# Powered exoskeleton for seated arm rehabilitation

## Who needs it
Therapists repeat arm exercises by hand for patients with a weak right arm. Our start-up wants its first units with clinics within six months.

## What it does
- It moves the right arm of a seated adult with four driven motions: shoulder abduction, shoulder rotation, shoulder flexion and elbow. Forearm roll stays free.
- Ranges: abduction 0–80°, rotation 70° in all, flexion 0–100°, elbow 0–90°, roll ±60°.
- Speeds: 45°/s at the shoulder, 60°/s at the elbow.

## Loads
- A 5 kg limb.
- At the grip, a spasm of 80 N down or 150 N along the forearm.
- A 300 N lean on the backrest, 300 mm up.

## Fit
- Upper-arm length adjusts by 40 mm, forearm length by 30 mm.
- Upper arms up to 100 mm across, forearms up to 70 mm.
- Backrest within 500 mm wide and 480 mm high.
- Bolts to our seat stand: six M8, 390 mm across, at 80, 165 and 275 mm behind the base's front edge.
- Total mass under 25 kg. What rides on the upper arm and forearm stays under 4 kg.

## Safety
- The arm must not drop when power fails, and one helper must be able to free the patient without power.
- A hand-held emergency stop; no restart by itself.
- Stops on unexpected contact force below 70 N.
- IEC 60601-1 and IEC 80601-2-78 apply.

## Supply and place
- External medical supply, 24 V, 400 W.
- Dry indoor clinics.

## Volume and cost
- 50 units a year.
- Build cost under €20,000 a unit, with at most €5,000 of tooling before the first one.

**Design reasoning**

## What the arm asks of each joint

The worst pose is a straight, level arm at full length. I share the limb as 2.9 kg at the upper cuff, 1.6 kg at the forearm cuff and 0.5 kg at the grip. About the shoulder that gives 9.81 × (2.9 × 0.257 + 1.6 × 0.561 + 0.5 × 0.715) = 19.6 N m. The mechanism on the arm, estimated at 2.9 kg, adds about 11 N m. All three shoulder axes therefore need roughly 30 N m, and the elbow about 8.

## Keeping the drives off the arm

| Question | Chosen | Rejected | Why it loses |
|---|---|---|---|
| Flexion and elbow drives | On the backrest | At the joints | Motor, reducer, brake and encoder weigh 1.4 kg a set; the elbow's alone raises 2.9 kg to 4.3, over the 4 kg limit, and flexion's would load the linkage |
| Way to the joints | Ropes in sheaths | Open ropes over idlers | The elbow's ropes would need guiding over five moving axes |
| Rotation about the shoulder | Double parallelogram | A drive above the shoulder | It tips toward the head as the arm is abducted |
| Abduction | Straight off its reducer | A rope | Its axis passes through the backrest, so a sheath would only lose torque |

## Turning about a point inside the patient

The rotation axis runs through the patient's shoulder, where no bearing can sit. A 200 mm rear link and a 354 mm side link go round it. Two tie rods on 28 mm cranks close the parallelograms, so the arm turns about the shoulder's centre.

With the arm abducted and pointing forward, limb, mechanism and an 80 N spasm put about 141 N m on the root pivot. At the outward end of rotation the rear rod stands 21.4 mm from the link's line, so it carries 141 / 0.0214 = 6.6 kN. Its 14 × 8 mm section over 200 mm buckles at about 10.6 kN.

The rear link is two cheeks on a milled web: a closed box, because the arm's weight twists it. Two 6 mm dowels, 74.6 mm apart, help the screws carry that torsion. Each of the three link pins runs in two needle bearings. Between its cheeks are 31.1 mm for 30.7 mm of washers, pulley or spacer, and bar or yoke. The 0.4 mm of end play does away with shims.

## One drive for several axes

The cost target decides this: one housing, sleeve and rotor shaft, made 200 times a year as drawn, and 150 times once abduction has its larger reducer. A 0.65 N m frameless motor turns a hollow 120:1 strain-wave reducer. At 65% efficiency that gives 0.65 × 120 × 0.65 = 50.7 N m, and 69 at peak.

Sheath friction takes its share: with a coefficient of 0.1 and about 250, 300 and 420° of bends, 65, 59 and 48% of the pull arrives. The servo drives limit torque below what is left.

| Axis | Needs, N m | Rated / peak, N m | Pulley pitch diameter |
|---|---|---|---|
| Abduction | 32 | 50 / 69 | direct |
| Rotation | 30 | 34 / 48 | 71 mm |
| Flexion | 31 | 36 / 50 | 84 mm |
| Elbow | 8 | 24 / 34 | 78 mm |

The elbow's motor is the fastest: 60°/s × 39/29 × 120 is about 1,610 rpm. At 0.054 N m/A its back-EMF is then about 9 V, well under 24 V.

The ropes break at 8.9 kN. Rotation's rated pull at the drum is the highest: 34 / 0.0355 / 0.65 = 1.47 kN, a factor of about six. At its 48 N m peak the pull is 2.1 kN, and the factor about four. The drum's pitch diameter is 58 mm, 18 rope diameters. The usual 24 would need 76 mm, which is the screw circle of the sheath bracket, and would cost flexion a quarter of its torque. The small drum makes the ropes wearing parts. A broken one drops the limb, though, so the controller counts their travel and bars a session at half the shortest life they reach on this drum. That life has yet to be tested. Whether IEC 60601-1 also asks for a second rope or a catch is to be worked out before release.

## When the power goes

Spring-applied brakes of 0.6 N m hold 0.6 × 120 = 72 N m at each reducer's output. Abduction has a hand release at the backrest's edge. The rope drives can't be pushed back through their sheaths, so a cranked key reaches their rotors through the hollow reducers. A turn moves a joint by 2.1 to 2.5°, and the brake holds again when the key is let go.

The emergency stop has two contacts, one on each side of the relay coils. The start relay holds itself through its own contact, so releasing the stop restarts nothing.

## Fitting different arms

The upper arm slides by 50 mm and the grip by 34 mm, each clamped by screws into a stainless nut plate. A hinged front wing lets the strap close each cuff on a thinner limb. The upper cuff sits on a three-axis force sensor. Forearm cuff and grip share a rail that touches only a six-axis sensor, so every force at the hand is measured.

## Fifty sets without moulds

There are 23 different nylon pieces, and moulds for them would swallow the tooling money. Powder printing needs none, and allows domes and undercuts in 1.6 mm walls.

| Pieces | Material | Process | What it asks of the shape |
|---|---|---|---|
| Base and rear plates | 6061-T6 | Laser, pocketed, drilled | Flat outlines, R11 pockets |
| Front plate | Phenolic laminate | Routed | Flat, holes from one face |
| Housings, sleeves, drums | 6061-T6 | Turned | A housing's seats in one chucking |
| Rotor shafts, yoke, shoulder stub | 7075-T6 | Turned, milled | Round blanks |
| Rear cheeks, spine, tongue, tie rods | 7075-T6 | Laser, milled | Plate as thick as the highest face |
| Rear web, side bar | 7075-T6 | Milled | Reach from two sides |
| Elbow cheek, forearm bar | 6061-T6 | Laser, milled | Seat and holes in one set-up |
| Link pins | 100Cr6 | Turned, hardened, ground | Plain journals as needle races |
| Grip frame, stirrup | 6061-T6 | Milled, powder coated | Profiles from crossing directions |
| Covers, cuffs, wings, fairlead | PA12 | Nylon powder printing | Even walls, brass inserts |
| Pads | Foam | Cut, formed warm | Even thickness |

Motors, reducers, brakes, bearings, sensors, servo drives, controller, ropes and connectors are bought.

## Sheaths and leads that must follow

The sheaths for flexion and elbow hang in free loops behind the backrest and rise into the side link. The elbow's pair crosses the flexion axis through a printed bell mouth, whose flanks bend them to no less than 50 mm radius. Drive leads run down between the two back plates into the control box. Three CAN cables follow the links to the sensors.

## Building and servicing it

1. Build the base and rear plate, then bolt on the four bench-built drives.
2. Add spacers, root cover, front plate, gussets, electronics and box.
3. Slide the linkage together from the lower cheek upward, then add shoulder, arm and grip.
4. Lay the sheaths, hook in the ropes' swaged ends and tension them.
5. Close the covers and fit cuffs, pads and straps.

The ropes come with finished ends that drop into open pockets, so a change needs no crimping.

## Check against the brief

- **Ranges:** met. Abduction −10 to 90°, rotation 84°, flexion −8 to 120°, elbow 0 to 110°, roll ±70°.
- **Speeds:** met by calculation, 45°/s at the shoulder and 60°/s at the elbow: the fastest motor's back-EMF takes 9 of the 24 V. To be tested under load.
- **5 kg limb:** met by calculation. Rotation has the least in hand, 34 against 30 N m.
- **80 N spasm:** missed at full reach. With the arm level and straight ahead, abduction's reducer bearing sees about 130 N m against its 124 N m rating. Abduction needs a larger reducer, rated well above the 142 N m below, which leaves the shared drive to three axes. The housing, sleeve, rotor shaft and yoke seat that go with it have still to be worked out.
- **150 N along the forearm:** missed with the upper arm level ahead and the forearm upright: 150 × 0.647, and about 45 for limb and mechanism, make 142 N m on the same bearing. Other poses are to be tested.
- **300 N lean:** met by calculation, and to be tested. The drives' caps stand 8 mm behind the front plate, which must not bend onto them. At 4 mm thick, a 200 mm wide strip of it alone would bend by about 15 mm. The plate is therefore 6 mm thick, which leaves 15 × (4/6)³ = 4.4 mm and costs about 0.5 kg.
- **Length adjustment:** met in travel, 50 and 34 mm, but missed in fit. The upper arm is never shorter than 315 mm, which suits tall patients, not every adult. Spine and tongue must be shortened, by an amount to be worked out from body measurements. The grip stands at least 316 mm from the elbow, which is long for many women and is to be checked on the same measurements.
- **Limb sizes:** met, 112 and 80 mm inside the pads.
- **Backrest:** met, 454 mm over the gusset screws and 420 mm high.
- **Seat stand:** met, holes as given.
- **Mass:** met on an estimate of 21 kg without the larger reducer, about 1 kg of it ropes, sheaths and leads, and 2.9 kg on the arm; to be weighed.
- **No drop, freeing without power:** provided for; to be tested.
- **Emergency stop, no self-restart:** provided for in the circuit; to be tested.
- **Contact force:** set to 60 N at the cuffs and the grip; to be tested. Not shown for the covers and the linkage, where a contact reaches no force sensor. Either the motor currents must prove fine enough to catch it, or those covers need sensors of their own.
- **Standards:** to be tested.
- **Supply:** to be tested. The joints need up to about 81 W together at full speed, and the losses multiply that.
- **Clinic use:** met for dry rooms, with a sealed shoulder bearing and covers over the joints.
- **Cost, tooling and six months:** not costed; parts, hours and delivery times have to be added up before release. The shared drive, mould-free covers, laser-cut plates and standard bearings serve them.

Weak spots still open:

- If liner friction rises to 0.15, flexion and rotation each keep about 31 N m, with next to nothing to spare. The liners must be changed before they wear that far, at an interval to be found by test, or both joints need larger pulleys.
- The linkage may let the grip sag by about 13 mm, an estimate still to be tested. If it proves true, the side bar and rear cheeks must be stiffened.

I have yet to put the larger reducer and the shorter upper arm into the model that follows. Both hold up its release, and so do the test of the ropes' life, the question of a second rope or a catch, and the other points left open above.

design.py (build123d, millimetres) builds the pieces and their assembly, and ends with product, the parts list, where each made piece names the folder of its shop programs. Its other words: bodies: what moves as one, the first standing still; joins: how the copies of a body hold; joints: a tree, each at 0 in the pose drawn; stops: copies that meet at the end of a range; loops: pins that close a linkage; couples: gears, screws, belts and cables; cables: drawn only; order: each copy with the way it comes from, and how far; show: about six seconds of the product at work; stands: false if it is held, hung or bolted down; mounted: what a wall, door or bench holds; slings: cloth or cord fast to two bodies; edge: stands at a table's edge; yearly: how many are made in a year; spec: the ratings, loads, sizes and flows of such a product; drives: what moves each axis; tools: tool points with their payload; unit: two parts of one bought reducer or screw. Part 1 of 5:

FILE: design.py
"""Seated, cable-driven rehabilitation exoskeleton for the right arm: four driven axes and a free forearm roll."""

import functools
import math
from bisect import bisect
from collections import namedtuple
from itertools import accumulate

from build123d import *


UP, DOWN = (0, 0, 1), (0, 0, -1)
EAST, WEST, NORTH, SOUTH = (1, 0, 0), (-1, 0, 0), (0, 1, 0), (0, -1, 0)
STANDING = (Align.CENTER, Align.CENTER, Align.MIN)
PITCH = {2: 0.4, 2.5: 0.45, 3: 0.5, 4: 0.7, 5: 0.8, 6: 1, 8: 1}  # ISO 261 coarse; M8 is fine
CLEAR = {2: 2.4, 2.5: 2.9, 3: 3.4, 4: 4.5, 5: 5.5, 6: 6.6}  # ISO 273 medium
PRESS, PIN_PRESS, DOWEL_PRESS, LEAD_IN = 0.06, 0.03, 0.015, 0.5
SEAT_FIT, JOURNAL_FIT, CUP_FIT = 0.012, 0.006, 0.03  # ball bearings: seats N7, journals k5; drawn cups: seats R6
WALL, GAP = 1.6, 2  # of all shells; between shells that move past each other
POST_D, WELL_D, CAP_WELL_FLOOR = 9, 6.6, 5  # screw posts in the shells
INSERT_L = {3: 4}  # brass heat-set inserts


def polar(radius, angle, about=(0, 0)):
    return about[0] + radius * math.cos(math.radians(angle)), about[1] + radius * math.sin(math.radians(angle))


def circle_of(radius, count, start=0):
    return [polar(radius, start + k * 360 / count) for k in range(count)]


def corners(x, y, about=(0, 0)):
    return [(about[0] + i * x, about[1] + j * y) for i in (-1, 1) for j in (-1, 1)]


# Backrest and base
WIDTH, HEIGHT, DEPTH = 440, 420, 300
BASE_T, BASE_R, BASE_BOLT = 6, 10, 9
BASE_BOLTS = [(x, y) for x in (-195, 195) for y in (80, 165, 275)]  # M8, to the seat's stand; the front pair holds the backrest down at its foot
BASE_POCKET_DEPTH, POCKET_R = 4.5, 11
BASE_POCKETS = [  # underneath; they leave a solid strip along each side, from the corner block to the middle bolt
    ((-182, -4), (6, 78)), ((4, 182), (6, 78)), ((-86, 182), (91, 145)), ((-182, -152), (88, 176)), ((106, 182), (157, 232)),
    ((-72, -13), (157, 232)), ((1, 88), (157, 232)), ((-182, -90), (184, 232)), ((-182, -36), (240, 294)), ((10, 182), (240, 294)), ((-138, -100), (88, 176)),
    ((-214, -188), (178, 262)), ((188, 214), (178, 262)),
]
FRONT_Y, FRONT_T, PLATE_GAP, REAR_T, PLATE_R = 5, 6, 50, 5, 30
REAR_Y = FRONT_Y + FRONT_T + PLATE_GAP
BACK_Y = REAR_Y + REAR_T
GUSSET_T, GUSSET_H, GUSSET_TOP, GUSSET_FOOT = 4, 106, 68, 150
GUSSET_TOE_Y = 130
BLOCK_T, BLOCK_H = 12, 94  # corner blocks between the plates
BLOCK_X, BLOCK_Y = (WIDTH - BLOCK_T) / 2, REAR_Y - PLATE_GAP / 2
BLOCK_PLATE_Z, BLOCK_SIDE_Z, BLOCK_FOOT_Y = (34, 90), (50, 76), 15
ROW_D = 4.5
ROW_HOLES, GRID_X, GRID_Z = [(x, 410) for x in range(-80, 81, 20)], range(-60, 61, 30), (212, 265, 318, 371)
SPACER_D, SPACER_FOOT, SPACER_INSET = 12, (20, 4), 12  # the foot takes the rear plate's bending
REAR_POCKET_DEPTH = 3.5
REAR_POCKETS = [  # between the plates
    ((-56, 98), (274, 402)), ((-48, 98), (92, 203)), ((-48, 98), (220, 257)), ((106, 188), (232, 284)), ((140, 200), (14, 88)), ((-200, -108), (14, 88)),
    ((-212, -168), (104, 236)),
]
LOOM_WINDOW, LOOM_AT = (230, 62, 12), (16, 52)  # cable way into the control box
LEAD_NOTCH, SIGNAL_AT = (12, 41), (-36, 296)  # width and reach of the way for a drive's leads; the signal cables' grommet

# Axes
AXIS_X, AXIS_Z = -160, 342  # abduction axis, along y
SHOULDER_Y = -162  # where the three shoulder axes meet
ROOT_Y, LINKAGE_DROP = 192, 7
REAR_L, REAR_ANGLE = 200, 160
SIDE_L = ROOT_Y - SHOULDER_Y
ARM_OFFSET, UPPER_L = 120, 315
POSE_ROTATION, POSE_FLEXION, POSE_ELBOW = 8, 35, 54
ABDUCTION, ROTATION, FLEXION, ELBOW, ROLL = (-10, 90), (-22, 62), (-8, 120), (0, 135), (-70, 70)  # on flexion's rear stop the arm is clear of the backrest at any length, its cuff by 30
ELBOW_LIMITS = (90, 110)  # the stop screw's two places; it is fitted in the last, where the upper wing still clears a forearm of 80
UPPER_TRAVEL, GRIP_TRAVEL = 50, 34
DRIVE_AT = {"abduction": (AXIS_X, AXIS_Z), "flexion": (-AXIS_X, AXIS_Z), "rotation": (-AXIS_X, 175), "elbow": (-110, 175)}
EARS = [(-45, 62), (80, 68), (-45, -62), (80, -68)]
EAR_TIPS = [(AXIS_X + x, AXIS_Z + z) for x, z in EARS]
SPACERS = [polar(math.hypot(x, z) - SPACER_INSET, math.degrees(math.atan2(z, x)), (AXIS_X, AXIS_Z)) for x, z in EARS] + [(203, 402), (203, 260)]

# Drive unit: z along its axis from the rear plate's back
FLANGE_D, FLANGE_T, FLANGE_PCD, FLANGE_N = 106, 6, 96, 6
PILOT_D, PILOT_L, CAN_D, CAN_END, CAN_FLOOR, BARREL_D = 72, 4, 64, -23, -16, 68
SEAT_Z, SEAT_T = 46, 7
SLEEVE_D, SLEEVE_WALL, SLEEVE_SINK = 90, 1.2, 4
RATIO = 120  # strain wave unit, size 17
GEAR_OD = 84  # flange diameter
GEAR_FT = 7  # flange thickness
GEAR_PCD = 74  # flange bolt circle
GEAR_N = 12  # flange screws
GEAR_HOLE = 3.5  # flange screw holes
GEAR_BODY = 64  # body diameter below and above the flange, h7 below
GEAR_DEPTH = 28.5  # body below the seat
GEAR_OUTZ = 20  # output face above the seat
GEAR_L = 56.5  # length of the hollow shaft, which is the length over all
GEAR_BORE = 19  # free bore for cables
GEAR_SHAFT = 24  # shaft diameter at the output
GEAR_OUTD = 54  # output face diameter
GEAR_OPCD = 40  # output bolt circle
GEAR_ON = 12  # output threads
GEAR_OM = 3  # output thread
GEAR_IND = 32  # input end diameter, h7
GEAR_IPCD = 25.5  # input bolt circle
GEAR_IM = 3  # input threads, six, for a pulley or rotor
OUT_PILOT, IN_N, IN_DEPTH = GEAR_SHAFT + 5, 6, GEAR_L - GEAR_OUTZ - 1
OUT_Z, IN_Z = SEAT_Z + GEAR_OUTZ, SEAT_Z - IN_DEPTH
STATOR_D, STATOR_BORE, STATOR_L, STATOR_Z, STATOR_RIM, COIL_H, SLOTS = 60, 43, 14, -7.5, 1.8, 4.5, 18  # frameless motor 60 x 14
ROTOR_D, ROTOR_BORE, ROTOR_L, HUB_L = 41.8, 33, 18, 14
ROTOR_Z = STATOR_Z + (STATOR_L - ROTOR_L) / 2
SPINDLE_D, SPINDLE_END, SPINDLE_FLAT = 8, -38, 3.5
MOTOR_BEARING = (8, 16, 5)  # 688
BRAKE_D, BRAKE_L, BRAKE_PCD, BRAKE_HUB, BRAKE_SPIGOT = 48, 14, 42, 14, (20, 1)
RELEASE_Z, RELEASE_ANGLE, RELEASE_R, RELEASE_D, RELEASE_KNOB = CAN_END - 9, 30, 66, 5, 10  # abduction's hand release points to the backrest's edge, beside the arm
KEY_AF, KEY_SHANK, KEY_THROW, KEY_GRIP, KEY_BEND = 5, 115, 45, 30, 8  # the crank key that winds a rope drive by hand
KEY_AT, KEY_MAGNET, KEY_MAGNET_Z = (-202, 112), (10, 4), (130, 205)  # it is kept between the plates, under that release
KEY_SOCKET, KEY_PILOT, KEY_FLOOR, KEY_PILOT_END, FUNNEL_R, FUNNEL_Z = KEY_AF + 0.1, 5.2, -5.5, -8, 9, 5
ENCODER_D, ENCODER_L, ENCODER_BORE, ENCODER_PILOT = 51, 6, 36, 1.5
CAP_END, CAP_PLAY = -47, 0.2
POLES, HALL_BOARD, WIRE_D, WIRE_L = 20, 2.5, 1.6, 15
COIL_R = (STATOR_BORE / 2 + 1.3, STATOR_D / 2 - STATOR_RIM)
LEAD_R, LEAD_D = sum(COIL_R) / 2, 5
MAGNET, MOTOR_MAGNET, CHIP_D, CHIP_H = (6, 2.5), (4, 2), 8, 1.5
SENSOR_L, SENSOR_W, SENSOR_T, SENSOR_SCREW = 52, 14, 2, 22.5
DRUM_D, DRUM_L, DRUM_BORE, DRUM_ROPE_R, DRUM_GROOVES, DRUM_MOUTH, DRUM_FLOOR = 62, 24, 26, 29, (8, 16), 30, 8
ROPE_D, GROOVE_W = 3.6, 4  # 1/8 inch 7 x 19 steel rope, breaking at 8.9 kN, in a smooth PTFE jacket; the grooves are round at the bottom
BALL_D, BALL_WAY, BALL_SHANK, SHANK_ROOM = 8, 8.2, (4.8, 8), 6  # swaged ends MS20664C4; the ball lies in the rope's line, and its shank behind it
SHEATH_D, SHEATH_SWEEP, LEAD_SWEEP = 7, 120, 50  # radii where there is room; a sheath's least is 50
FERRULE_D, FERRULE_L = 10.2, 5  # a ferrule's collar is 10 across, and its nose fills the ball's way
BRACKET_T, BRACKET_H, BRACKET_X, BRACKET_BAR, BRACKET_BORE, BRACKET_PCD = 3, 25, 46, 8, 67, 76
BRACKET_SCREWS, BRACKET_RIM, GUARD_X, GUARD_Y, ROPE_SLOT = (-105, -45, -15, 15, 45, 105), 44, -4, (33.5, 36.5), 4.5
ADJUSTER_M, ADJUSTER_IN, ADJUSTER_NECK, ADJUSTER_D, ADJUSTER_HEAD, PLUNGER_L = 8, 14, 16, 11, 16, 10
TAKE_UP_WIRE, TAKE_UP_D, TAKE_UP_TURNS, TAKE_UP_FITTED, TAKE_UP_FREE, TAKE_UP_RATE = 1, 8.4, 11, 13, 27, 2.4  # mm, and N a mm
ROOT_COVER_D, ROOT_COVER_L, ROOT_COVER_MOUTH, ROOT_COVER_EDGE, EAR_T, EAR_R, EAR_RIB = 120, 70, 92, 8, 4, 7, (4, 16)

# Shoulder linkage, a double parallelogram: z from its middle plane
CHEEK_T, BOSS_T, LOWER_Z = 8, 12, -12  # the lower cheeks' inner face
PULLEY_T, PULLEY_RIM, KNEE_ROPE_R, KNEE_BOLT_R, KNEE_CLOCK = 8, 3, 35.5, 19, 215
THRUST, AXIAL_PLAY, BAR_T, TAIL_T = (24, 1.5), 0.4, 19.7, 11  # thrust washers 15 x 24 x 1.5; the end play is that of each link pin between its cheeks
BAR_Z = LOWER_Z + THRUST[1] + PULLEY_T
BAR_TOP, TAIL_Z = BAR_Z + BAR_T, BAR_Z + TAIL_T
UPPER_Z = BAR_TOP + THRUST[1] + AXIAL_PLAY
NEEDLE_BORE, NEEDLE_OD, NEEDLE_L, NEEDLE_NEEDLE, NEEDLE_N, NEEDLE_WALL = 15, 21, 12, 2, 20, 1  # drawn cups HK1512: 9.5 kN static, against 3.7 kN in a spasm
PIN_D, PIN_BORE, PIN_SINK = NEEDLE_BORE, 9, 1  # a pin ends under the upper boss's face, clear of the angle sensor when the link hangs on its thrust washer
PLUG_D, PLUG_L, SENSOR_GAP = 10, 4, 1
HUB_R, CHEEK_R, EYE_R, CRANK_R = 12, 18, 10.5, 10
CRANK, REAR_CRANK_ANGLE, SIDE_CRANK_ANGLE = 28, 80, 165
EYE_T, BUSH_LIP, BUSH_L, END_PLAY, PIN_HEAD = 6, 1, 7, 0.3, 2
REAR_ROD_BAR, SIDE_ROD_BAR = (14, (1, 9), 13), (12, (-5, 7), 36)  # width, faces, and how far the eye's thickness reaches; they buckle at 10 and 9 kN
ROD_PIN, ROD_FLANGE, CRANK_SEAT_L, CRANK_HEAD = 12, 20, 10, 1
CIRCLIP_GROOVE, CIRCLIP_SLOT, CIRCLIP_T, CIRCLIP_EDGE, CIRCLIP_PLAY = 11.5, 1.1, 1, 1.5, 0.1  # DIN 471, 12 x 1
YOKE_D, YOKE_T, YOKE_FLAT, YOKE_END, YOKE_HOLLOW = 32, 8, -30, 38, (22, 22)
LUG_R, LUG_ANGLE, LUG_ROOT, RING_R, RING_END, RING_T, RING_PLAY = 38, 30, 3.5, (31, 44), 115, 6, 1  # the yoke's lug swings in a bay of the stop ring, which the yoke's flange covers
WEB_X, WEB_Y, WEB_WALL, WEB_ENDS, WEB_BOSS = (46, 132), (-52, 4), 4, (10, 12), 11
WEB_BOLT_AT, WEB_DOWEL_AT = [(62, -47), (126, -47), (51, -1), (105, -1)], [(52, -44), (115, -4)]
WEB_ROD_WAY, WEB_SHEATH_WAY, WEB_SHEATH_H, KNEE_MOUTH = (-36, -12), (-35, -19), 10.5, (115, -18)
CHEEK_WAIST, CHEEK_PANEL, CHEEK_SKIN, CHEEK_HAND_HOLE = (52, 126), ((64, 116), (-39, -9)), 2.5, ((100, -24), 22)
CHEEK_WINDOWS = [(((23, -11), 4), ((35, -18), 9)), (((145, -19), 11), ((173, -9), 6))]
KNEE_STOP_R, KNEE_STOP_ANGLE, KNEE_STOP_D, KNEE_STOP_SLOT, KNEE_STOP_RIM = 24, 260, 8, 8.4, 5.5
SIDE_BAR_BOW, SIDE_DISC_R, SIDE_RIDGE_Y, SIDE_STOP_ROOT = (32, 8), 24, -13, ((18, -6), 12)
SIDE_BAR_BACK, SIDE_BAR_BELLY = ((40, 318), 11), [((44, 215), -16), ((44, 262), -10)]  # from, to and face of what deepens the bar
ANCHOR_LEAN, PULLEY_ANCHORS, DRUM_POCKETS = 15, ((21, 1), (54, -1)), ((90, -1), (270, 1))  # each with the sense in which the ball's shank points
DRUM_ANCHORS = [(way - sense * ANCHOR_LEAN, sense) for way, sense in DRUM_POCKETS]
REAR_SHELL_R, REAR_SHELL_BOW, REAR_SHELL_Z, REAR_SHELL_EDGE = (48, 42), (68, -8), (-34, 36.5), 11
REAR_POSTS = [(72, -58), (112, -58), (37, 15)]
SIDE_SHELL_ENDS, SIDE_SHELL_BOW, SIDE_SHELL_Z, SIDE_SHELL_EDGE = (((52, -27), 35), ((351, -8), 33)), (66, -14), (-29.5, 34.5), 13
SIDE_POSTS = [(125, -47), (230, -47)]
NOSE_X, LAP, LAP_Y = 305, 10, (-44, -8)  # the nose is a piece of its own

# Arm: x along the limb, y to the front, z outward from the joints' middle plane
ARM_BEARING, SHAFT_D, SHAFT_COLLAR, SHAFT_BORE = (25, 37, 7), 28, 31, 20  # 6805, at the elbow
SHOULDER_BEARING, RING_LANDS = (35, 60, 10), (41.5, 54)  # crossed rollers: 9.1 kN static, against 5 kN in a spasm with the rope's pull; what may bear on each ring
CHEEK_SENSOR_R = 27
FORK, LEVER_T, LEVER_Z, BEAM_T = 10, 10, -9, 20  # tongue and forearm bar are 20 deep, against the weight of the abducted arm
DISC_R, LEVER_R, ARM_BOLT_R = 32, 31, 21
SHOULDER_ROPE_R, ELBOW_ROPE_R = 42, 39
STOP_R, STOP_CLOCK, ELBOW_CLOCK = {"shoulder": 35, "elbow": 25.5}, {"shoulder": -22.5, "elbow": -67}, -105
STOP_D, STOP_GROOVE, STOP_DEPTH, LIMIT_M = 5, 6.4, 4, 6
HEAD_R, HEAD_Z, WHEEL_T, WHEEL_BOLT_R, BEARING_PILOT = 41, (-3, 6), 11, 35, 1  # the tongue's head, and the pulley that clamps the bearing to it
WHEEL_GAP = 0.2  # between pulley and head, so that their screws squeeze the outer ring at its least width too
STUB_FLANGE, STUB_PILOT, STUB_BORE, STUB_BOLT_R, STUB_GAP, STALK_D, STALK_FOOT = 3, 4, 16, 13, 0.5, 10, 8
FRAME_X, FRAME_Y, FRAME_Z, FRAME_FOOT, FRAME_BOSS, FRAME_STOPS = (-36, 32), (-72, -50), (18, 26), 3, 30, (-10, 17)
LUG_FRONT, LUG_TOP, LUG_BOLTS, LUG_DOWELS = -28, 50, [(-59, 34), (-44, 43)], [(-66, 44), (-34, 33)]
DOWEL_D, DOWEL_L, STOUT_D, WEB_DOWEL_L, KNEE_STOP_L, SHOULDER_STOP_L = 4, 12, 6, 45, 28, 24
CROSSING_X, CROSSING_Z = (-3.3, -10.5, -15.7), -6.8  # the elbow's two sheaths and the arm's lead pass over the flexion axis, beside the tongue's head
FAIRLEAD_X, FAIRLEAD_FOOT, FAIRLEAD_WAY, FAIRLEAD_THROAT, FAIRLEAD_FLARE = (-36, 24), -15, ((-18, 1), (-12, -1.5)), -68, 47
FAIRLEAD_SCREWS, CAP_SCREWS = [(-30, -66), (6, -66)], {-1: [(-27, -55), (17, -55)], 1: [(-5, -34), (12, -34)]}
TONGUE_W, TONGUE_L, TONGUE_NECK, TONGUE_RIDGE, TONGUE_KEEL, CLAMP_X, CLAMP_SLOT = 20, 192, 72, 50, (41, 3), (86, 122), 6.2
SPINE_W, SPINE_START, UPPER_POSTS = 49, 68, [(x, y) for x in (104, 150) for y in (-31, 31)]
SPINE_FLANGE_X, SPINE_FLANGE_T, SPINE_LIGHTENING = (84, 228), 2.5, [(104, 22), (152, 22), (178, 20)]
GUIDE_X, GUIDE_L = (76, 132), 20  # two pins in the spine run in the tongue's slot
ELBOW_Z, ELBOW_BLOCK_X, ELBOW_NECK, ELBOW_STOP_Y = 1, (-79, -47), 15, 20
ELBOW_EARS = (16, 30.5, 3)  # length, reach and rise of the block's ears, which stop the sheaths
ELBOW_BOLTS, ELBOW_DOWELS, ELBOW_POSTS = [(-72, 0), (-54, 0)], [(-72, -10), (-72, 10)], [(-55, -10), (-55, 10)]
FORE_BAR_W, FORE_BAR_KNEES, FORE_RIDGE = 24, ((62, -24), (105, -24)), (48, 172)
RAIL_W, RAIL_END, RAIL_RISER, RAIL_FOOT_T = 28, 311, (221, 235), 8
CLAMP_NUT, GRIP_NUT = (52, 16, 6), (30, 22, 5)
FORE_RIM_POSTS = [(42, -53), (56, -56), (97, -48)]
FORE_POSTS, FORE_LIGHTENING = [(84, -23), (135, -18)], [(66, -24), (102, -24), (119, -21), (153, -14)]
CELL, CELL_T, CELL_PITCH, WRIST_CELL_D, WRIST_CELL_R = 30, 13, 18, 42, 16
UPPER_CELL, FORE_CELL = (207, 0), (196, -6)
GRIP_SCREWS = [(x, y) for x in (250, 260, 270) for y in (-7, 7)]
SHOULDER_R, SHOULDER_BACK, SHOULDER_Z, SHOULDER_EDGE, SHOULDER_SLOT = 48, 64, (-31, 29), 8, 11
DOME_R, DOME_H = 38, 12
SHIELD_X, SHIELD_Y, SHIELD_Z = (-40, 34), (-50, -24), 70
UPPER_ROWS = [(26, -37, 38, -24, 24), (65, -42, 47, -25, 30), (115, -47, 52, -25, 34), (190, -41, 46, -25, 32), (252, -34, 34, -25, 32), (290, -43, 42, -25, 34), (315, -47, 47, -25, 35), (362, -47, 47, -25, 35)]
UPPER_FULL, UPPER_END_R, UPPER_CROWN, UPPER_SPLIT = (5, 6), 46, (16, 70), 240
ELBOW_DOME, ELBOW_NOTCH = (33, 5), ((258, 276), (24, 60))  # on the cover: the dome's radius and rise, and the notch in its front rim
UPPER_TILT = (88, -25, -15)  # the outer shell lies aslant in the printer's chamber
FORE_ROWS = [(22, -62, 8, -22, 20), (62, -69, 14, -23, 25), (110, -55, 17, -23, 24), (170, -36, 18, -23, 21), (240, -30, 24, -23, 22), (290, -30, 30, -23, 24), (321, -30, 30, -23, 24)]
FORE_FULL, FORE_END_R, FORE_CROWN, FORE_OPEN = (5, 6), 26, (13, 52), 236
UPPER_WINDOW, LIMB_SEAM = (156, 234, 44), 1

# Cuffs and handle
LIMB_Z = -105
UPPER_CUFF = dict(x=(168, 246), wing=(178, 242), wall=5, radius=62, front=(-3, -103), rear=(-26, -103), wrap=(138, 128), pad=6, windows=(72, 52), slits=(55, 70), tip_holes=(-29, 29))
FORE_CUFF = dict(x=(154, 238), wing=(168, 238), wall=8, radius=52, front=(6, LIMB_Z), rear=(3, LIMB_Z), wrap=(140, 150), pad=12, windows=(56, 52), slits=(), tip_holes=())
HINGE_AT, HINGE_OUT, HINGE_D, HINGE_L, HINGE_EAR, HINGE_PLAY = 22, 3, 11, 64, 14, 0.3  # the front wings are cut back where they pass each other, and leave a finger 25
HINGE_WASHER = (4.3, 9, 0.8)  # nylon; the hinge's lock nut squeezes them, so that a wing stays where it is put
WING = (-20, 4)  # shut on its stop, and open as far as the closed strap lets it
WINDOW_W, SLIT_W, CUFF_HOLE = 16, 3, 3.4
LEAF_ANGLES, LEAF_W, LEAF_RISE, LEAF_HOLES = (35, 45), 44, 2, (-14, 14)  # the raised leaf behind each wing's hinge
STRAP_W, STRAP_T, STRAP_SLOT, CUFF_R = 40, 2, 7, 9
GRIP_T, GRIP_H, GRIP_START, GRIP_END, GRIP_CORNER, GRIP_HEEL, GRIP_SLOT = 12, 32, 243, 420, (12, 10), 6, (318, 372, 8)
ROLL_BOSS, ROLL_PIN, ROLL_FLANGE, ROLL_SEAT, ROLL_HEAD = 36, 12, 20, 10, 18
ROLL_STOP_R, ROLL_GROOVE, ROLL_GROOVE_DEPTH = 13, 5.6, 4.5
STIRRUP_T, STIRRUP_DROP, STIRRUP_TOE = 10, 76, 15
FOOT_HOLES = [(x, LIMB_Z + z) for x in (334, 358, 382) for z in (-13, 13)]  # spare fixing holes
HANDLE_X, HANDLE_D, HANDLE_L = 316, 22, 112

# Control box: x from its own middle
BOX_X, BOX_W, BOX_REAR, BOX_TOP, BOX_EDGE, BOX_WALL = -13, 330, 274, 106, 8, 2  # printed in halves
FOOT_W, FOOT_H, FOOT_INSET = 236, 10, 12
NOTCH_W, NOTCH_TOP, NOTCH_DEPTH, NOTCH_FLARE = 64, 40, 22, 8
BOX_SEAM_Y, PORT, VENT = 207, (90, 68, 32, 8), (240, 45)
BUTTON_AT, BUTTON_D, BEZEL_D = (135, 160), 22, 32
BOX_PEGS, PEG_D, PEG_L = [(x, 99) for x in (-150, 150)], 6, 4.5  # into the rear plate
CLEAT, CLEAT_FEET, CLEAT_SCREWS = (66, 10, 8), 10, 28  # the box is screwed to it from behind
SOCKET_X, SOCKET_Z, STOP_SOCKET_AT, SUPPLY_D = 15, 26.5, (108, 52), 20  # GX20
GX_RING, GX_PC, GX_PIND = 4, 5.4, 1  # the stop's plug GX12-4: contacts, their circle, and their pins
GX_THREAD, GX_RINGD, GX_RINGZ, GX_STOP = 12, 15, 3.5, 8.5  # its ring's thread and diameter; from its front end to the ring, and to the socket's end
GX_SLEEVE, GX_BODY, GX_L, GX_CABLE = 9.3, 13, 34, 5
PENDANT_AT, PENDANT, MUSHROOM = (170, 83), (32, 34), (30, 16)  # the hand-held stop, put down behind the gusset
Socket = namedtuple("Socket", "front flange flange_t back mouth pins pin_circle pin_d cup nut")
SOCKETS = {SUPPLY_D: Socket(13, 24, 2.5, 8.5, 17, 4, 11, 2, 5, 23), GX_THREAD: Socket(9.5, 15, 2, 6.5, 9.6, GX_RING, GX_PC, GX_PIND, 3.5, 14)}
HUMP_ROWS = [(0, 52, 84), (24, 50, 82), (90, 36, 48), (150, 22, 18), (186, 11, 6)]
STANDOFF_L, BOARD_T = 8, 1.6
SERVO, SERVO_SCREW, SERVO_AT = (48, 76, 24), 33, [(x, 118) for x in (-62, -10, 42, 94)]
SERVO_PLUG, SERVO_PLUG_Y = (30, 8, 8), 20
CONTROLLER, CONTROLLER_PITCH, CONTROLLER_AT = (56, 85), (49, 58), (-119, 142)
CONTROLLER_PLUG, CONTROLLER_PLUG_Y = (34, 14, 14), 34
BOARD, BOARD_AT = (186, 60), (8, 195)
BOARD_HOLES = [*corners(89, 26), (-14, -26), (-14, 12.5)]  # the middle pair bears the push on the plugs
BOARD_PLUGS = {"supply": (48, 22), "stop": (-20, 24), "button": (-34, 24), "logic": (-66, 24), **{f"servo {k}": (x, -24) for k, x in enumerate((-66, -34, -2, 30))}}
GROMMET_HOLE, GROMMET_T, GROMMET_BORE, GROMMET_OD, GROMMET_F = 12, REAR_T - REAR_POCKET_DEPTH, 8, 16, 2
BUNDLE_D, TIE_W, TIE_T, TIE_HEAD = 6.6, 2.5, 1, (5, 4.7, 3.6)


# Holes: one table serves the model, the threads and the machines
Bore = namedtuple("Bore", "kind at along d depth through sink", defaults=(False, 0))


def on_face(points, z):
    return [(x, y, z) for x, y in points]


def drilled(spots, along, d, depth, through=True):
    return [Bore("drill", at, along, d, depth, through) for at in spots]


def sunk(spots, along, m, depth):
    """Clearance holes, countersunk for ISO 10642."""
    return [Bore("drill", at, along, CLEAR[m], depth, True, round(2.24 * m + 0.1, 1)) for at in spots]


def tapped(spots, along, m, depth, through=False):
    return [Bore("tap", at, along, m, depth, through) for at in spots]


def reamed(spots, along, d, depth, through=False):
    return [Bore("ream", at, along, d, depth, through, d + 2 * LEAD_IN) for at in spots]


def dowelled(spots, along, d, depth, through=False):
    """The holes that hold m6 pins, reamed under size."""
    return [b._replace(d=d - DOWEL_PRESS) for b in reamed(spots, along, d, depth, through)]


def recessed(spots, along, d, depth):
    return [Bore("flat", at, along, d, depth) for at in spots]


def seated(spots, along, bearing):
    """A bearing seat with its lead-in; the lip behind it bears on the outer ring alone."""
    return [b for at in spots for b in (Bore("seat", at, along, bearing[1] - SEAT_FIT, bearing[2], False, bearing[1] + 2 * LEAD_IN), Bore("lip", at, along, bearing[1] - 3, CHEEK_T, True))]


def cupped(spots, along):
    """The seats of the drawn cups, bored through."""
    return [Bore("seat", at, along, NEEDLE_OD - CUP_FIT, BOSS_T, True, NEEDLE_OD + 2 * LEAD_IN) for at in spots]


def studded(at, along, depth):
    """A crank pin's seat, countersunk for its head."""
    return [Bore("ream", at, along, ROD_PIN, depth, True, ROD_PIN + 2 * (depth - CRANK_SEAT_L))]


Stop = namedtuple("Stop", "mouth along length")


def sheath_stop(mouth, inward, depth, centre, radius, side):
    """A way through a block of this depth, aimed along the pulley's tangent on its left (side 1) or right, so that the rope rubs on no edge."""
    to_centre = Vector(centre) - Vector(mouth[:2])
    along = Vector(polar(1, math.degrees(math.atan2(to_centre.Y, to_centre.X) + side * math.asin(radius / to_centre.length))))
    return Stop(Vector(mouth), along, depth / along.dot(Vector(inward)))


def rope_stops(stops, past=GAP):
    """A seat for each sheath's ferrule, and the rope's way on, which lets its ball through."""
    holes = []
    for mouth, along, length in stops:
        holes += drilled([tuple(mouth - along * past)], tuple(along), FERRULE_D, FERRULE_L + past, False)
        holes += drilled([tuple(mouth + along * FERRULE_L)], tuple(along), BALL_WAY, length - FERRULE_L + past)
    return holes


def core_of(bore):
    """The drill that goes first, and how deep its full diameter goes."""
    if bore.kind == "tap":
        return round(bore.d - PITCH[bore.d], 1 if bore.d > 3 else 2), bore.depth + 3 * PITCH[bore.d]
    if bore.kind == "ream":
        return (round(bore.d - 0.2, 1) if bore.d <= 13 else bore.d - 0.5), bore.depth + (bore.d > DOWEL_D)
    return bore.d, bore.depth


def bores(table):
    cutters = []
    for b in table:
        r, (core, deep) = b.d / 2, core_of(b)
        side = [(b.sink / 2, 0), (r, b.sink / 2 - r)] if b.sink else [(r, 0)]
        end = [(0, b.depth)] if b.through or b.kind in ("flat", "seat") else [(core / 2, b.depth), (core / 2, deep), (0, deep + 0.3 * core)]
        points = list(dict.fromkeys([(0, 0), *side, (r, b.depth), *end]))
        face = Face(Wire.make_polygon([(x, 0, z) for x, z in points]))
        cutters.append(Solid.revolve(face, 360, Axis.Z).moved(Plane(b.at, z_dir=b.along).location))
    return cutters


def threads_of(table):
    return [{"male": False, "d": b.d, "pitch": PITCH[b.d], "from": list(b.at), "to": list(Vector(b.at) + Vector(b.along) * b.depth)} for b in table if b.kind == "tap"]


def rod(at, along, d, length):
    return Solid.make_cylinder(d / 2, length, Plane(at, z_dir=along))


def insert_seat(at, along, m):
    return [rod(at, along, m + 1, INSERT_L[m]), rod(at, along, m + 0.4, INSERT_L[m] + 2)]


def post_screw(faces):
    """The length of the M3 screw that goes through metal between these faces into an insert, and the floor that this leaves under its head."""
    reach = faces[1] - faces[0] + INSERT_L[3]
    length = next(n for n in (16, 20, 25, 30, 35, 40, 45) if n >= reach + 3)
    return length, length - reach


def screw_well(at, along, floor):
    return [rod(at, along, CLEAR[3], floor), rod(Vector(at) + Vector(along) * floor, along, WELL_D, 60)]


def slab(x, y, z):
    return Solid.make_box(x[1] - x[0], y[1] - y[0], z[1] - z[0], Plane((x[0], y[0], z[0])))


def sector(centre, radius, angles, z):
    a, b = angles
    rim = Edge.make_three_point_arc(*[(*polar(radius, t, centre), z[0]) for t in (a, (a + b) / 2, b)])
    return Solid.extrude(Face(Wire([rim, Edge.make_line(rim @ 1, (*centre, z[0])), Edge.make_line((*centre, z[0]), rim @ 0)])), (0, 0, z[1] - z[0]))


# Outlines
def disc(centre, radius):
    return Face(Wire.make_circle(radius, Plane((*centre, 0))))


def pad(x, y, radius=3):
    face = Face.make_rect(x[1] - x[0], y[1] - y[0], Plane(((x[0] + x[1]) / 2, (y[0] + y[1]) / 2, 0)))
    return face.fillet_2d(radius, face.vertices())


def banana(first, second, bow, less=0):
    """Two round ends (centre, radius), joined by a convex arc and a concave one that bow so far to the right of the line between them."""
    (a, ra), (b, rb) = (Vector(first[0]), first[1]), (Vector(second[0]), second[1])
    half, along, mean = (b - a).length / 2, (b - a).normalized(), (ra + rb) / 2
    left, touch = Vector(-along.Y, along.X), []
    for rise, sign in zip(bow, (-1, 1)):
        radius = (half**2 + rise**2 - mean**2) / (2 * (rise + sign * mean))
        da, db = radius + sign * ra, radius + sign * rb
        x = (da**2 - db**2 + 4 * half**2) / (4 * half)
        centre = a + along * x + left * math.sqrt(da**2 - x**2)
        touch.append([centre + (p - centre).normalized() * (radius + sign * less) for p in (a, (a + b) / 2, b)])
    out, inn = touch
    arcs = [out, (out[2], b + along * (rb - less), inn[2]), inn[::-1], (inn[0], a - along * (ra - less), out[0])]
    return Face(Wire([Edge.make_three_point_arc(*p) for p in arcs]))


def band(points, width, bend):
    """A bar of even width along a line with rounded knees."""
    with BuildSketch() as bar:
        with BuildLine():
            FilletPolyline(*points, radius=bend)
            offset(amount=width / 2)
        make_face()
    return bar.sketch


def lobe(first, second):
    """The outline of a belt round two circles (centre, radius)."""
    (a, ra), (b, rb) = first, second
    way, lean = math.degrees(math.atan2(b[1] - a[1], b[0] - a[0])), math.degrees(math.acos((ra - rb) / math.dist(a, b)))
    back = Edge.make_three_point_arc(*[polar(ra, way + t, a) for t in (lean, 180, -lean)])
    nose = Edge.make_three_point_arc(*[polar(rb, way + t, b) for t in (-lean, 0, lean)])
    return Face(Wire([back, Edge.make_line(back @ 1, nose @ 0), nose, Edge.make_line(nose @ 1, back @ 0)]))


def slot(x, y, width):
    return lobe(((x[0], y), width / 2), ((x[1], y), width / 2))


def hollow_corners(builder):
    """The vertices at which the outline of a sketch in the making turns inward."""
    face = builder.face()
    return [v for v in face.outer_wire().vertices() if sum(face.is_inside((*polar(0.2, t + 1, (v.X, v.Y)), v.Z)) for t in range(0, 360, 6)) > 31]


def pillow(outline, z, edge):
    """An outline drawn up from z[0] to z[1], with both rims rounded."""
    solid = Solid.extrude(outline.moved(Location((0, 0, z[0]))), (0, 0, z[1] - z[0]))
    return solid.fillet(edge, [e for f in solid.faces().filter_by(Axis.Z) for e in f.edges()])


# Sculpted shells
def section(x, y0, y1, z0, z1, n, mid, slope, side):
    """The outline across X at x: y0 to y1 wide at height mid, z0 to z1 high. n: 2 an ellipse, 3 full, 6 nearly square; (above, below) if they differ. Both halves lean in from mid by slope, the draft."""
    y, half, edges = (y0 + y1) / 2, (y1 - y0) / 2, []
    for high, power in zip((z1 - mid, z0 - mid), n if isinstance(n, tuple) else (n, n)):
        if abs(high) < 1e-6:
            edges.append(Edge.make_line((x, y1, mid), (x, y0, mid)))
            continue
        lean = min(slope * abs(high), 0.6 * half)
        turns = [k * math.pi / 400 for k in range(401)]
        rise = [abs(math.sin(t)) ** (2 / power) if 0 < k < 400 else 0 for k, t in enumerate(turns)]
        fine = [Vector(x, y + (half - lean * r) * math.copysign(abs(math.cos(t)) ** (2 / power), math.cos(t)), mid + high * r) for t, r in zip(turns, rise)]
        run = [0, *accumulate((b - a).length for a, b in zip(fine, fine[1:]))]
        spots = [(bisect(run, s := run[-1] * k / 12) - 1, s) for k in range(1, 12)]
        points = [fine[0], *(fine[i] + (fine[i + 1] - fine[i]) * ((s - run[i]) / (run[i + 1] - run[i])) for i, s in spots), fine[-1]]
        ways = [Vector(0, -lean, way * high).normalized() * (run[-1] / 12) for way in (1, -1)]
        edges.append(Edge.make_spline(points, ways, parameters=list(range(13)), scale=False))
    return Wire([edges[side < 0], Edge.make_line((x, y0, mid), (x, y1, mid))] if side else edges)


def rounded(s, depth, how):
    """Rows that close the end s over depth: a "dome", a barrel about "y" or "z" (which narrows at its tip, for draft), or "flat" with an edge of that radius."""
    x, y0, y1, z0, z1, n, mid = s
    y, out = (y0 + y1) / 2, []
    for f in (0.12, 0.2, 0.3, 0.4, 0.5, 0.6, 0.7, 0.8, 0.87, 0.93, 0.97, 0.99, 1):
        fy, fz = {"dome": (f, f), "y": (1, f), "z": (f, 1 - (1 - f) ** 4 * 1.3), "flat": (1, 1)}[how]
        edge = abs(depth) * (1 - f) * (how == "flat")
        out.append((x + depth * (1 - math.sqrt(1 - f * f)), y + (y0 - y) * fy + edge, y + (y1 - y) * fy - edge, mid + (z0 - mid) * fz + edge, mid + (z1 - mid) * fz - edge, n, mid))
    return out


def even(rows):
    """Rows at even steps, on curves that pass through the given ones and never overshoot them: a loft through uneven sections bulges."""
    flat = [(*r[:5], *(r[5] if isinstance(r[5], tuple) else (r[5], r[5])), r[6]) for r in rows]
    steps = [math.hypot(b[0] - a[0], max(abs(v - u) for u, v in zip(a[1:5], b[1:5]))) for a, b in zip(flat, flat[1:])]
    rates = [[(v - u) / h for u, v in zip(a, b)] for a, b, h in zip(flat, flat[1:], steps)]
    slopes = [rates[0], *([2 * p * q / (p + q) if p * q > 0 else 0 for p, q in zip(a, b)] for a, b in zip(rates, rates[1:])), rates[-1]]
    out, count = [], min(max(round(sum(steps) / 15), 20), 40)
    for i in range(count):
        s, k = i * sum(steps) / (count - 1), 0
        while k < len(steps) - 1 and s > steps[k]:
            s, k = s - steps[k], k + 1
        t, h = s / steps[k], steps[k]
        r = [(1 + 2 * t) * (1 - t) ** 2 * a + t * (1 - t) ** 2 * h * p + t * t * (3 - 2 * t) * b + t * t * (t - 1) * h * q for a, b, p, q in zip(flat[k], flat[k + 1], slopes[k], slopes[k + 1])]
        out.append((*r[:5], (r[5], r[6]), r[7]))
    return out


def laid(rows, wall, start, end, past):
    rows = [(*r[:5], r[5] if len(r) > 5 else 2.5, r[6] if len(r) > 6 else (r[3] + r[4]) / 2) for r in rows]
    if wall:
        slope = lambda k, i: (rows[min(k + 1, len(rows) - 1)][i] - rows[max(k - 1, 0)][i]) / (rows[min(k + 1, len(rows) - 1)][0] - rows[max(k - 1, 0)][0])
        rows = [(r[0], *(r[i] + wall * math.hypot(1, slope(k, i)) * (1 if i % 2 else -1) for i in range(1, 5)), *r[5:]) for k, r in enumerate(rows)]
    for way, how in ((1, start), (-1, end)):
        first, rest = (rows[0], rows[1:]) if way > 0 else (rows[-1], rows[-2::-1])
        first = (first[0] + way * (wall if how else -past * bool(wall)), *first[1:])
        rows = ((rounded(first, way * max(how[0] - wall, 1), how[1]) if how else [first]) + rest)[::way]
    return even(rows)


def body(rows, wall=0.0, start=None, end=None, side=0, past=1.0, draft=1.5, at=Plane.XY):
    """A smooth solid along X through rows (x, y0, y1, z0, z1, n, mid); n and mid may be left off; mid = z0 (a flat bottom) is for solid bodies with square or dome ends only.
    start, end: (depth, "dome", "y", "z" or "flat") closes that end inside the first or last x, round or with an edge radius, and the next row lies further in than depth; None cuts it square and leaves it open.
    With wall: the room inside, which runs past an open end. side: 1 or -1 gives only what lies above or below mid; a room then reaches 1 past it, so that a half shell is the one less the other. at: where X, Y and Z lie."""
    rows = [(*r[:6], r[6] - side * bool(wall)) for r in laid(rows, wall, start, end, past)]
    near = [(rows[max(k - 1, 0)], rows[min(k + 1, len(rows) - 1)]) for k in range(len(rows))]
    steep = [min(math.hypot(1, max(abs(b[1] - a[1]), abs(b[2] - a[2])) / (b[0] - a[0])), 4) for a, b in near]
    return Solid.make_loft([at * section(*r, math.tan(math.radians(draft)) * s, side) for r, s in zip(rows, steep)])


# Backrest and base
def upright_outline():
    with BuildSketch() as plate:
        with Locations((0, BASE_T)):
            Rectangle(WIDTH, HEIGHT - BASE_T, align=(Align.CENTER, Align.MIN))
        fillet(plate.vertices().group_by(Axis.Y)[-1], PLATE_R)
    return plate.sketch


BLOCK_SCREWS = [(side * BLOCK_X, z) for side in (-1, 1) for z in BLOCK_PLATE_Z]
DRIVE_SCREWS = [polar(FLANGE_PCD / 2, 30 + k * 360 / FLANGE_N, at) for at in DRIVE_AT.values() for k in range(FLANGE_N)]
FRONT_PLATE_HOLES = sunk(on_face(BLOCK_SCREWS + SPACERS, FRONT_T), DOWN, 4, FRONT_T) + drilled(on_face(ROW_HOLES + [(x, z) for x in GRID_X for z in GRID_Z[:2]], FRONT_T), DOWN, ROW_D, FRONT_T)
REAR_PLATE_HOLES = (
    drilled(on_face(BLOCK_SCREWS + DRIVE_SCREWS, REAR_T), DOWN, CLEAR[4], REAR_T)
    + drilled(on_face(ROW_HOLES[1:] + [(x, z) for x in GRID_X for z in GRID_Z], REAR_T), DOWN, ROW_D, REAR_T)
    + drilled([(BOX_X + x, z, REAR_T) for x, z in BOX_PEGS], DOWN, PEG_D + 0.5, REAR_T)
    + tapped(on_face(EAR_TIPS, REAR_T), DOWN, 3, REAR_T, True)
    + sunk(on_face(SPACERS, 0), UP, 6, REAR_T)
)


def make_front_plate():
    with BuildPart() as plate:
        extrude(upright_outline(), FRONT_T)
        add(bores(FRONT_PLATE_HOLES), mode=Mode.SUBTRACT)
    return plate.part


def rear_plate_outline():
    with BuildSketch() as outline:
        add(upright_outline())
        with Locations(*DRIVE_AT.values()):
            Circle(PILOT_D / 2 + 0.2, mode=Mode.SUBTRACT)
            RectangleRounded(*LEAD_NOTCH, 3, align=(Align.CENTER, Align.MAX), mode=Mode.SUBTRACT)
        with Locations(SIGNAL_AT):
            Circle(GROMMET_HOLE / 2 + 0.1, mode=Mode.SUBTRACT)
        with Locations(LOOM_AT):
            RectangleRounded(*LOOM_WINDOW, mode=Mode.SUBTRACT)
    return outline.sketch


def make_rear_plate():
    with BuildPart() as plate:
        extrude(rear_plate_outline(), REAR_T)
        with BuildSketch(Plane.XY.offset(REAR_T)):
            for x, y in REAR_POCKETS:
                add(pad(x, y, POCKET_R))
        extrude(amount=-REAR_POCKET_DEPTH, mode=Mode.SUBTRACT)
        add(bores(REAR_PLATE_HOLES), mode=Mode.SUBTRACT)
    return plate.part


BLOCK_FEET = [(side * BLOCK_X, BLOCK_Y + y) for side in (-1, 1) for y in (-BLOCK_FOOT_Y, BLOCK_FOOT_Y)]
SERVO_SCREWS = [(x, y + side * SERVO_SCREW) for x, y in SERVO_AT for side in (-1, 1)]
CONTROLLER_POSTS = corners(CONTROLLER_PITCH[0] / 2, CONTROLLER_PITCH[1] / 2, CONTROLLER_AT)
BOARD_POSTS = [(BOARD_AT[0] + x, BOARD_AT[1] + y) for x, y in BOARD_HOLES]
RECESS_Y = BOX_REAR - NOTCH_DEPTH
CLEAT_AT = (BOX_X, RECESS_Y - BOX_WALL - CLEAT[1] / 2)
CLEAT_BOLTS = [(CLEAT_AT[0] + side * CLEAT_FEET, CLEAT_AT[1]) for side in (-1, 1)]
BOX_SCREWS = [(side * CLEAT_SCREWS, RECESS_Y, BASE_T + CLEAT[2] / 2) for side in (-1, 1)]
BASE_HOLES = (
    sunk(on_face(BLOCK_FEET, 0), UP, 5, BASE_T)
    + sunk(on_face(CLEAT_BOLTS, 0), UP, 4, BASE_T)
    + tapped(on_face(SERVO_SCREWS + BOARD_POSTS, BASE_T), DOWN, 3, BASE_T, True)
    + tapped(on_face(CONTROLLER_POSTS, BASE_T), DOWN, 3, BASE_T, True)
    + [b for side in (-1, 1) for b in tapped([(side * WIDTH / 2, GUSSET_TOE_Y, BASE_T / 2)], (-side, 0, 0), 3, 9)]
)


def base_outline():
    with BuildSketch() as outline:
        Rectangle(WIDTH, DEPTH, align=(Align.CENTER, Align.MIN))
        fillet(outline.vertices().group_by(Axis.Y)[-1], BASE_R)
        with Locations(*BASE_BOLTS):
            Circle(BASE_BOLT / 2, mode=Mode.SUBTRACT)
    return outline.sketch

def make_base_plate():
    with BuildPart() as plate:
        extrude(base_outline(), BASE_T)
        with BuildSketch():
            for x, y in BASE_POCKETS:
                add(pad(x, y, POCKET_R))
        extrude(amount=BASE_POCKET_DEPTH, mode=Mode.SUBTRACT)
        add(bores(BASE_HOLES), mode=Mode.SUBTRACT)
    return plate.part


GUSSET_SCREWS = [(BLOCK_Y, z) for z in BLOCK_SIDE_Z]
GUSSET_HOLES = drilled(on_face(GUSSET_SCREWS, GUSSET_T), DOWN, CLEAR[5], GUSSET_T) + drilled([(GUSSET_TOE_Y, BASE_T / 2, GUSSET_T)], DOWN, CLEAR[3], GUSSET_T)


def gusset_outline():
    with BuildSketch() as outline:
        Polygon((0, 0), (GUSSET_FOOT, 0), (GUSSET_FOOT, BASE_T), (GUSSET_TOP, GUSSET_H), (0, GUSSET_H), align=None)
        fillet(outline.vertices(), 1.5)
    return outline.sketch


def make_gusset():
    with BuildPart() as gusset:
        extrude(gusset_outline(), GUSSET_T)
        add(bores(GUSSET_HOLES), mode=Mode.SUBTRACT)
    return gusset.part


CORNER_BLOCK_HOLES = (
    [b for side in (-1, 1) for b in tapped([(0, side * PLATE_GAP / 2, z - BASE_T) for z in BLOCK_PLATE_Z], (0, -side, 0), 4, 11)]
    + tapped([(BLOCK_T / 2, 0, z - BASE_T) for z in BLOCK_SIDE_Z], WEST, 5, BLOCK_T, True)
    + tapped([(0, y, 0) for y in (-BLOCK_FOOT_Y, BLOCK_FOOT_Y)], UP, 5, 12)
    + drilled([(BLOCK_T / 2, 0, z) for z in (24, 57, 83)], WEST, 16, BLOCK_T)
)


def make_corner_block():
    with BuildPart() as block:
        Box(BLOCK_T, PLATE_GAP, BLOCK_H, align=STANDING)
        add(bores(CORNER_BLOCK_HOLES), mode=Mode.SUBTRACT)
    return block.part


SPACER_PROFILE = [
    (0, 0), (SPACER_FOOT[0] / 2, 0), (SPACER_FOOT[0] / 2, SPACER_FOOT[1]), (SPACER_D / 2, 3 * SPACER_FOOT[1]),
    (SPACER_D / 2, PLATE_GAP - LEAD_IN), (SPACER_D / 2 - LEAD_IN, PLATE_GAP), (0, PLATE_GAP),
]
SPACER_HOLES = tapped([(0, 0, 0)], UP, 6, 17) + tapped([(0, 0, PLATE_GAP)], DOWN, 4, 12)


def make_plate_spacer():
    with BuildPart() as spacer:
        with BuildSketch(Plane.XZ):
            Polygon(*SPACER_PROFILE, align=None)
        revolve(axis=Axis.Z)
        add(bores(SPACER_HOLES), mode=Mode.SUBTRACT)
    return spacer.part


# Control box
def box_form(less):
    half, rear = BOX_W / 2 - less, BOX_REAR - less
    with BuildPart() as form:
        add(slab((-half, half), (BACK_Y - less, rear), (BASE_T + FOOT_H + less, BOX_TOP - less)))
        fillet(form.edges().filter_by(Axis.Z).group_by(Axis.Y)[-1] + form.edges().group_by(Axis.Z)[-1].sort_by(Axis.Y)[1:], BOX_EDGE - less)
        add(slab((-FOOT_W / 2 + less, FOOT_W / 2 - less), (BACK_Y - less, rear), (BASE_T - less, BASE_T + FOOT_H + less)))
        add(slab((-half + FOOT_INSET, half - FOOT_INSET), (BACK_Y - less, rear - FOOT_INSET - BOX_EDGE), (BASE_T - less, BASE_T + FOOT_H + less)))
        with BuildSketch(Plane.XZ.offset(-BOX_REAR)) as notch:
            foot, head = NOTCH_W / 2 + NOTCH_FLARE + less, NOTCH_W / 2 + less
            Polygon((-foot, 0), (foot, 0), (head, NOTCH_TOP + less), (-head, NOTCH_TOP + less), align=None)
            fillet(notch.vertices().group_by(Axis.Y)[-1], 4 + less)
        extrude(amount=NOTCH_DEPTH + less, mode=Mode.SUBTRACT)
    return form.part


def box_half(side):
    with BuildPart() as half:
        add(box_form(0))
        add(box_form(BOX_WALL), mode=Mode.SUBTRACT)
        for x, z in BOX_PEGS:
            add(slab((x - PEG_D, x + PEG_D), (BACK_Y, BACK_Y + 2 * PEG_D), (z - PEG_D + 1, BOX_TOP - 1)))
            add(turned(tube_profile(0, PEG_D, -1, PEG_L, 1)).moved(Plane((x, BACK_Y, z), z_dir=SOUTH).location))
        add([rod(at, SOUTH, CLEAR[3], BOX_WALL) for at in BOX_SCREWS], mode=Mode.SUBTRACT)
        split(bisect_by=Plane.YZ, keep=Keep.TOP if side > 0 else Keep.BOTTOM)
        add(slab((-30, 30), (BACK_Y, BACK_Y + 40), (BOX_TOP - 2 * BOX_WALL, BOX_TOP)), mode=Mode.SUBTRACT)  # way up into the fin
        if side > 0:
            add(rod((SOCKET_X, RECESS_Y, SOCKET_Z), SOUTH, SUPPLY_D + 0.3, BOX_WALL), mode=Mode.SUBTRACT)
            add(rod((*BUTTON_AT, BOX_TOP), DOWN, BUTTON_D + 0.3, BOX_WALL), mode=Mode.SUBTRACT)
            add(rod((BOX_W / 2, *VENT), WEST, 4, BOX_WALL), mode=Mode.SUBTRACT)  # vent
            add(rod((BOX_W / 2, *STOP_SOCKET_AT), WEST, GX_THREAD + 0.3, BOX_WALL), mode=Mode.SUBTRACT)
        else:
            with BuildSketch(Plane.YZ.offset(-BOX_W / 2)):
                with Locations(PORT[:2]):
                    RectangleRounded(*PORT[2:], 1.5)
            extrude(amount=BOX_WALL, mode=Mode.SUBTRACT)
            add(slab((-BOX_W / 2, 0.6 - BOX_W / 2), (BOX_SEAM_Y, BOX_SEAM_Y + 1), (0, BOX_TOP)), mode=Mode.SUBTRACT)  # seam of the side panel
    return half.part


def make_box_left():
    return box_half(1)


def make_box_right():
    return box_half(-1)


def make_box_fin():
    rows = [(x, -half, half, -high, high, 2.4, 0) for x, half, high in HUMP_ROWS]
    with BuildPart() as fin:
        add(body(rows, side=1, draft=16, end=(9, "dome")))
        add(body(rows[:-1], WALL, side=1, draft=16, end=(9, "dome")), mode=Mode.SUBTRACT)
    return fin.part


CLEAT_HOLES = tapped([(side * CLEAT_FEET, 0, 0) for side in (-1, 1)], UP, 4, CLEAT[2], True) + tapped([(x, CLEAT[1] / 2, z - BASE_T) for x, _, z in BOX_SCREWS], SOUTH, 3, CLEAT[1], True)


def make_box_cleat():
    with BuildPart() as cleat:
        Box(*CLEAT, align=STANDING)
        add(bores(CLEAT_HOLES), mode=Mode.SUBTRACT)
    return cleat.part


def make_root_cover():
    radius = ROOT_COVER_D / 2
    with BuildPart() as cover:
        Cylinder(radius, ROOT_COVER_L, align=STANDING)
        fillet(cover.edges().sort_by(Axis.Z)[-1], ROOT_COVER_EDGE)
        with BuildSketch() as star:
            Circle(radius)
            for x, z in EARS:
                add(lobe(((0, 0), 0.55 * radius), ((-x, z), EAR_R)))
            fillet(hollow_corners(star), 14)
        extrude(amount=EAR_T)
        for x, z in EARS:
            with BuildSketch(Plane.XZ.rotated((0, 0, math.degrees(math.atan2(z, -x))))):
                Polygon((radius - 1, EAR_T), (math.hypot(x, z) - EAR_R, EAR_T), (radius - 1, EAR_RIB[1]), align=None)
            extrude(amount=EAR_RIB[0] / 2, both=True)
        with BuildPart(mode=Mode.SUBTRACT) as room:
            Cylinder(radius - WALL, ROOT_COVER_L - WALL, align=STANDING)
            fillet(room.edges().sort_by(Axis.Z)[-1], ROOT_COVER_EDGE - WALL)
        Hole(ROOT_COVER_MOUTH / 2)
        with Locations(*[(-x, z) for x, z in EARS]):
            Hole(CLEAR[3] / 2)
    return cover.part


# Shells of the shoulder linkage
def link_form(ends, bow, z, edge, less):
    return pillow(banana(*ends, bow, less), (z[0] + less, z[1] - less), edge - less)


@functools.cache
def rear_form(less):
    return link_form((((0, 0), REAR_SHELL_R[0]), ((REAR_L, 0), REAR_SHELL_R[1])), REAR_SHELL_BOW, REAR_SHELL_Z, REAR_SHELL_EDGE, less)


@functools.cache
def side_form(less):
    return link_form(SIDE_SHELL_ENDS, SIDE_SHELL_BOW, SIDE_SHELL_Z, SIDE_SHELL_EDGE, less)


def half_shell(form, side, posts, faces, cuts, lip_end):
    """The half above (side 1) or below z = 0. Posts bear on the metal at faces (below, above): inserts above, screw wells below. A lip on the lower half finds the upper one."""
    with BuildPart() as shell:
        add(form(0))
        add(form(WALL), mode=Mode.SUBTRACT)
        split(bisect_by=Plane.XY, keep=Keep.TOP if side > 0 else Keep.BOTTOM)
        if side < 0:
            add((form(WALL - 0.5) - form(WALL + 1.7)) & slab((-99, lip_end), (-199, 199), (-WALL, 0)))
            add((form(WALL + 0.3) - form(WALL + 1.7)) & slab((-99, lip_end), (-199, 199), (0, 3)))
        for at in on_face(posts, faces[side > 0]):
            add(rod(at, (0, 0, side), POST_D + (side < 0), 80) & form(WALL / 2))
            add(insert_seat(at, UP, 3) if side > 0 else screw_well(at, DOWN, post_screw(faces)[1]), mode=Mode.SUBTRACT)
        add(cuts, mode=Mode.SUBTRACT)
    return shell.part


def rear_shell(side):
    floor = REAR_SHELL_Z[0] + WALL + 0.5
    cuts = [
        sector((0, 0), 62, (32, 162), (LINKAGE_DROP - YOKE_D / 2 - GAP, LINKAGE_DROP + YOKE_D / 2 + GAP)),  # for the yoke
        sector((REAR_L, 0), 60, (10, 152), (floor, UPPER_Z - SIDE_ROD_BAR[1][0] + 1)),  # for the side link
    ]
    if side < 0:
        cuts.append(sector((0, 0), 62, (182, 245), (floor, 4)))  # for the sheaths: open to the seam, so that the shell goes on over them
    return half_shell(rear_form, side, REAR_POSTS, (LOWER_Z - CHEEK_T, LOWER_Z), cuts, REAR_L - REAR_SHELL_R[1] - GAP)


def make_rear_shell_top():
    return rear_shell(1)


def make_rear_shell_bottom():
    return rear_shell(-1)


@functools.cache
def side_shell(side):
    cuts = [
        rod((0, 0, -50), UP, 2 * (REAR_SHELL_R[1] + GAP), 100),  # round the rear link's end
        rod((22, 34, -50), UP, 80, 100),
        sector((SIDE_L, 0), 60, (-42, 150), (LOWER_Z - CHEEK_T - 1, UPPER_Z + CHEEK_T + 1)),  # for the shoulder's fork
        sector((SIDE_L, 0), 60, (-102, 0), (0, UPPER_Z + BOSS_T + 0.8)),  # for the fork's crank
        slab((0, 104), (-42, -6), (-50, SIDE_SHELL_Z[0] + 6)),  # the sheaths rise into the link here
        Solid.extrude(lobe(((110, -6), 3), ((NOSE_X - 18, -9), 16)).moved(Location((0, 0, 0), (90, 0, 0))).moved(Location((0, -22, 0))), (0, 60, 0)),  # the long window
    ]
    return half_shell(side_form, side, SIDE_POSTS, (BAR_Z, TAIL_Z), cuts, 2 * SIDE_L)


def side_main(side):
    with BuildPart() as shell:
        add(side_shell(side))
        split(bisect_by=Plane.YZ.offset(NOSE_X), keep=Keep.BOTTOM)
    return shell.part


def side_nose(side):
    roof = SIDE_SHELL_Z[side > 0] - side * WALL
    with BuildPart() as nose:
        add(side_shell(side))
        split(bisect_by=Plane.YZ.offset(NOSE_X), keep=Keep.TOP)
        add(slab((NOSE_X - LAP, NOSE_X + LAP), LAP_Y, sorted((roof, roof - side * WALL))))  # glued lap
    return nose.part


def make_side_shell_top():
    return side_main(1)


def make_side_shell_bottom():
    return side_main(-1)


def make_side_nose_top():
    return side_nose(1)


def make_side_nose_bottom():
    return side_nose(-1)


# Shoulder caps
CAP_FACES = {-1: FAIRLEAD_FOOT, 1: LUG_TOP}


@functools.cache
def shoulder_form(less):
    radius = SHOULDER_R - less
    with BuildSketch() as outline:
        Circle(radius)
        with Locations((-radius, 0)):
            Rectangle(radius + FRAME_X[1] + 4 - less, SHOULDER_BACK - less, align=(Align.MIN, Align.MAX))
        fillet(outline.vertices().group_by(Axis.Y)[0].sort_by(Axis.X)[0], 26 - less)
        fillet(outline.vertices().group_by(Axis.Y)[0].sort_by(Axis.X)[-1], 14 - less)
        fillet(hollow_corners(outline), 6 + less)
    with BuildPart() as form:
        add(pillow(outline.face(), (SHOULDER_Z[0] + less, SHOULDER_Z[1] - less), SHOULDER_EDGE - less))
        for side, face, rise in ((1, SHOULDER_Z[1], DOME_H), (-1, SHOULDER_Z[0], DOME_H / 3)):
            ball = (DOME_R**2 + rise**2) / (2 * rise)
            add(Solid.make_sphere(ball - less, Plane((0, 0, face + side * (rise - ball)), z_dir=(0, 0, side)), 40, 90) & rod((0, 0, face - side * (less + 1)), (0, 0, side), 2 * DOME_R + 8, 30))
        with BuildPart() as shield:
            add(slab((SHIELD_X[0] + less, SHIELD_X[1] - less), (SHIELD_Y[0] - 6 * less, SHIELD_Y[1] - less), (SHOULDER_SLOT + 2 + less, SHIELD_Z - less)))
            fillet(shield.edges().group_by(Axis.Z)[-1] + shield.edges().filter_by(Axis.Z), 6 - less)
    return form.part
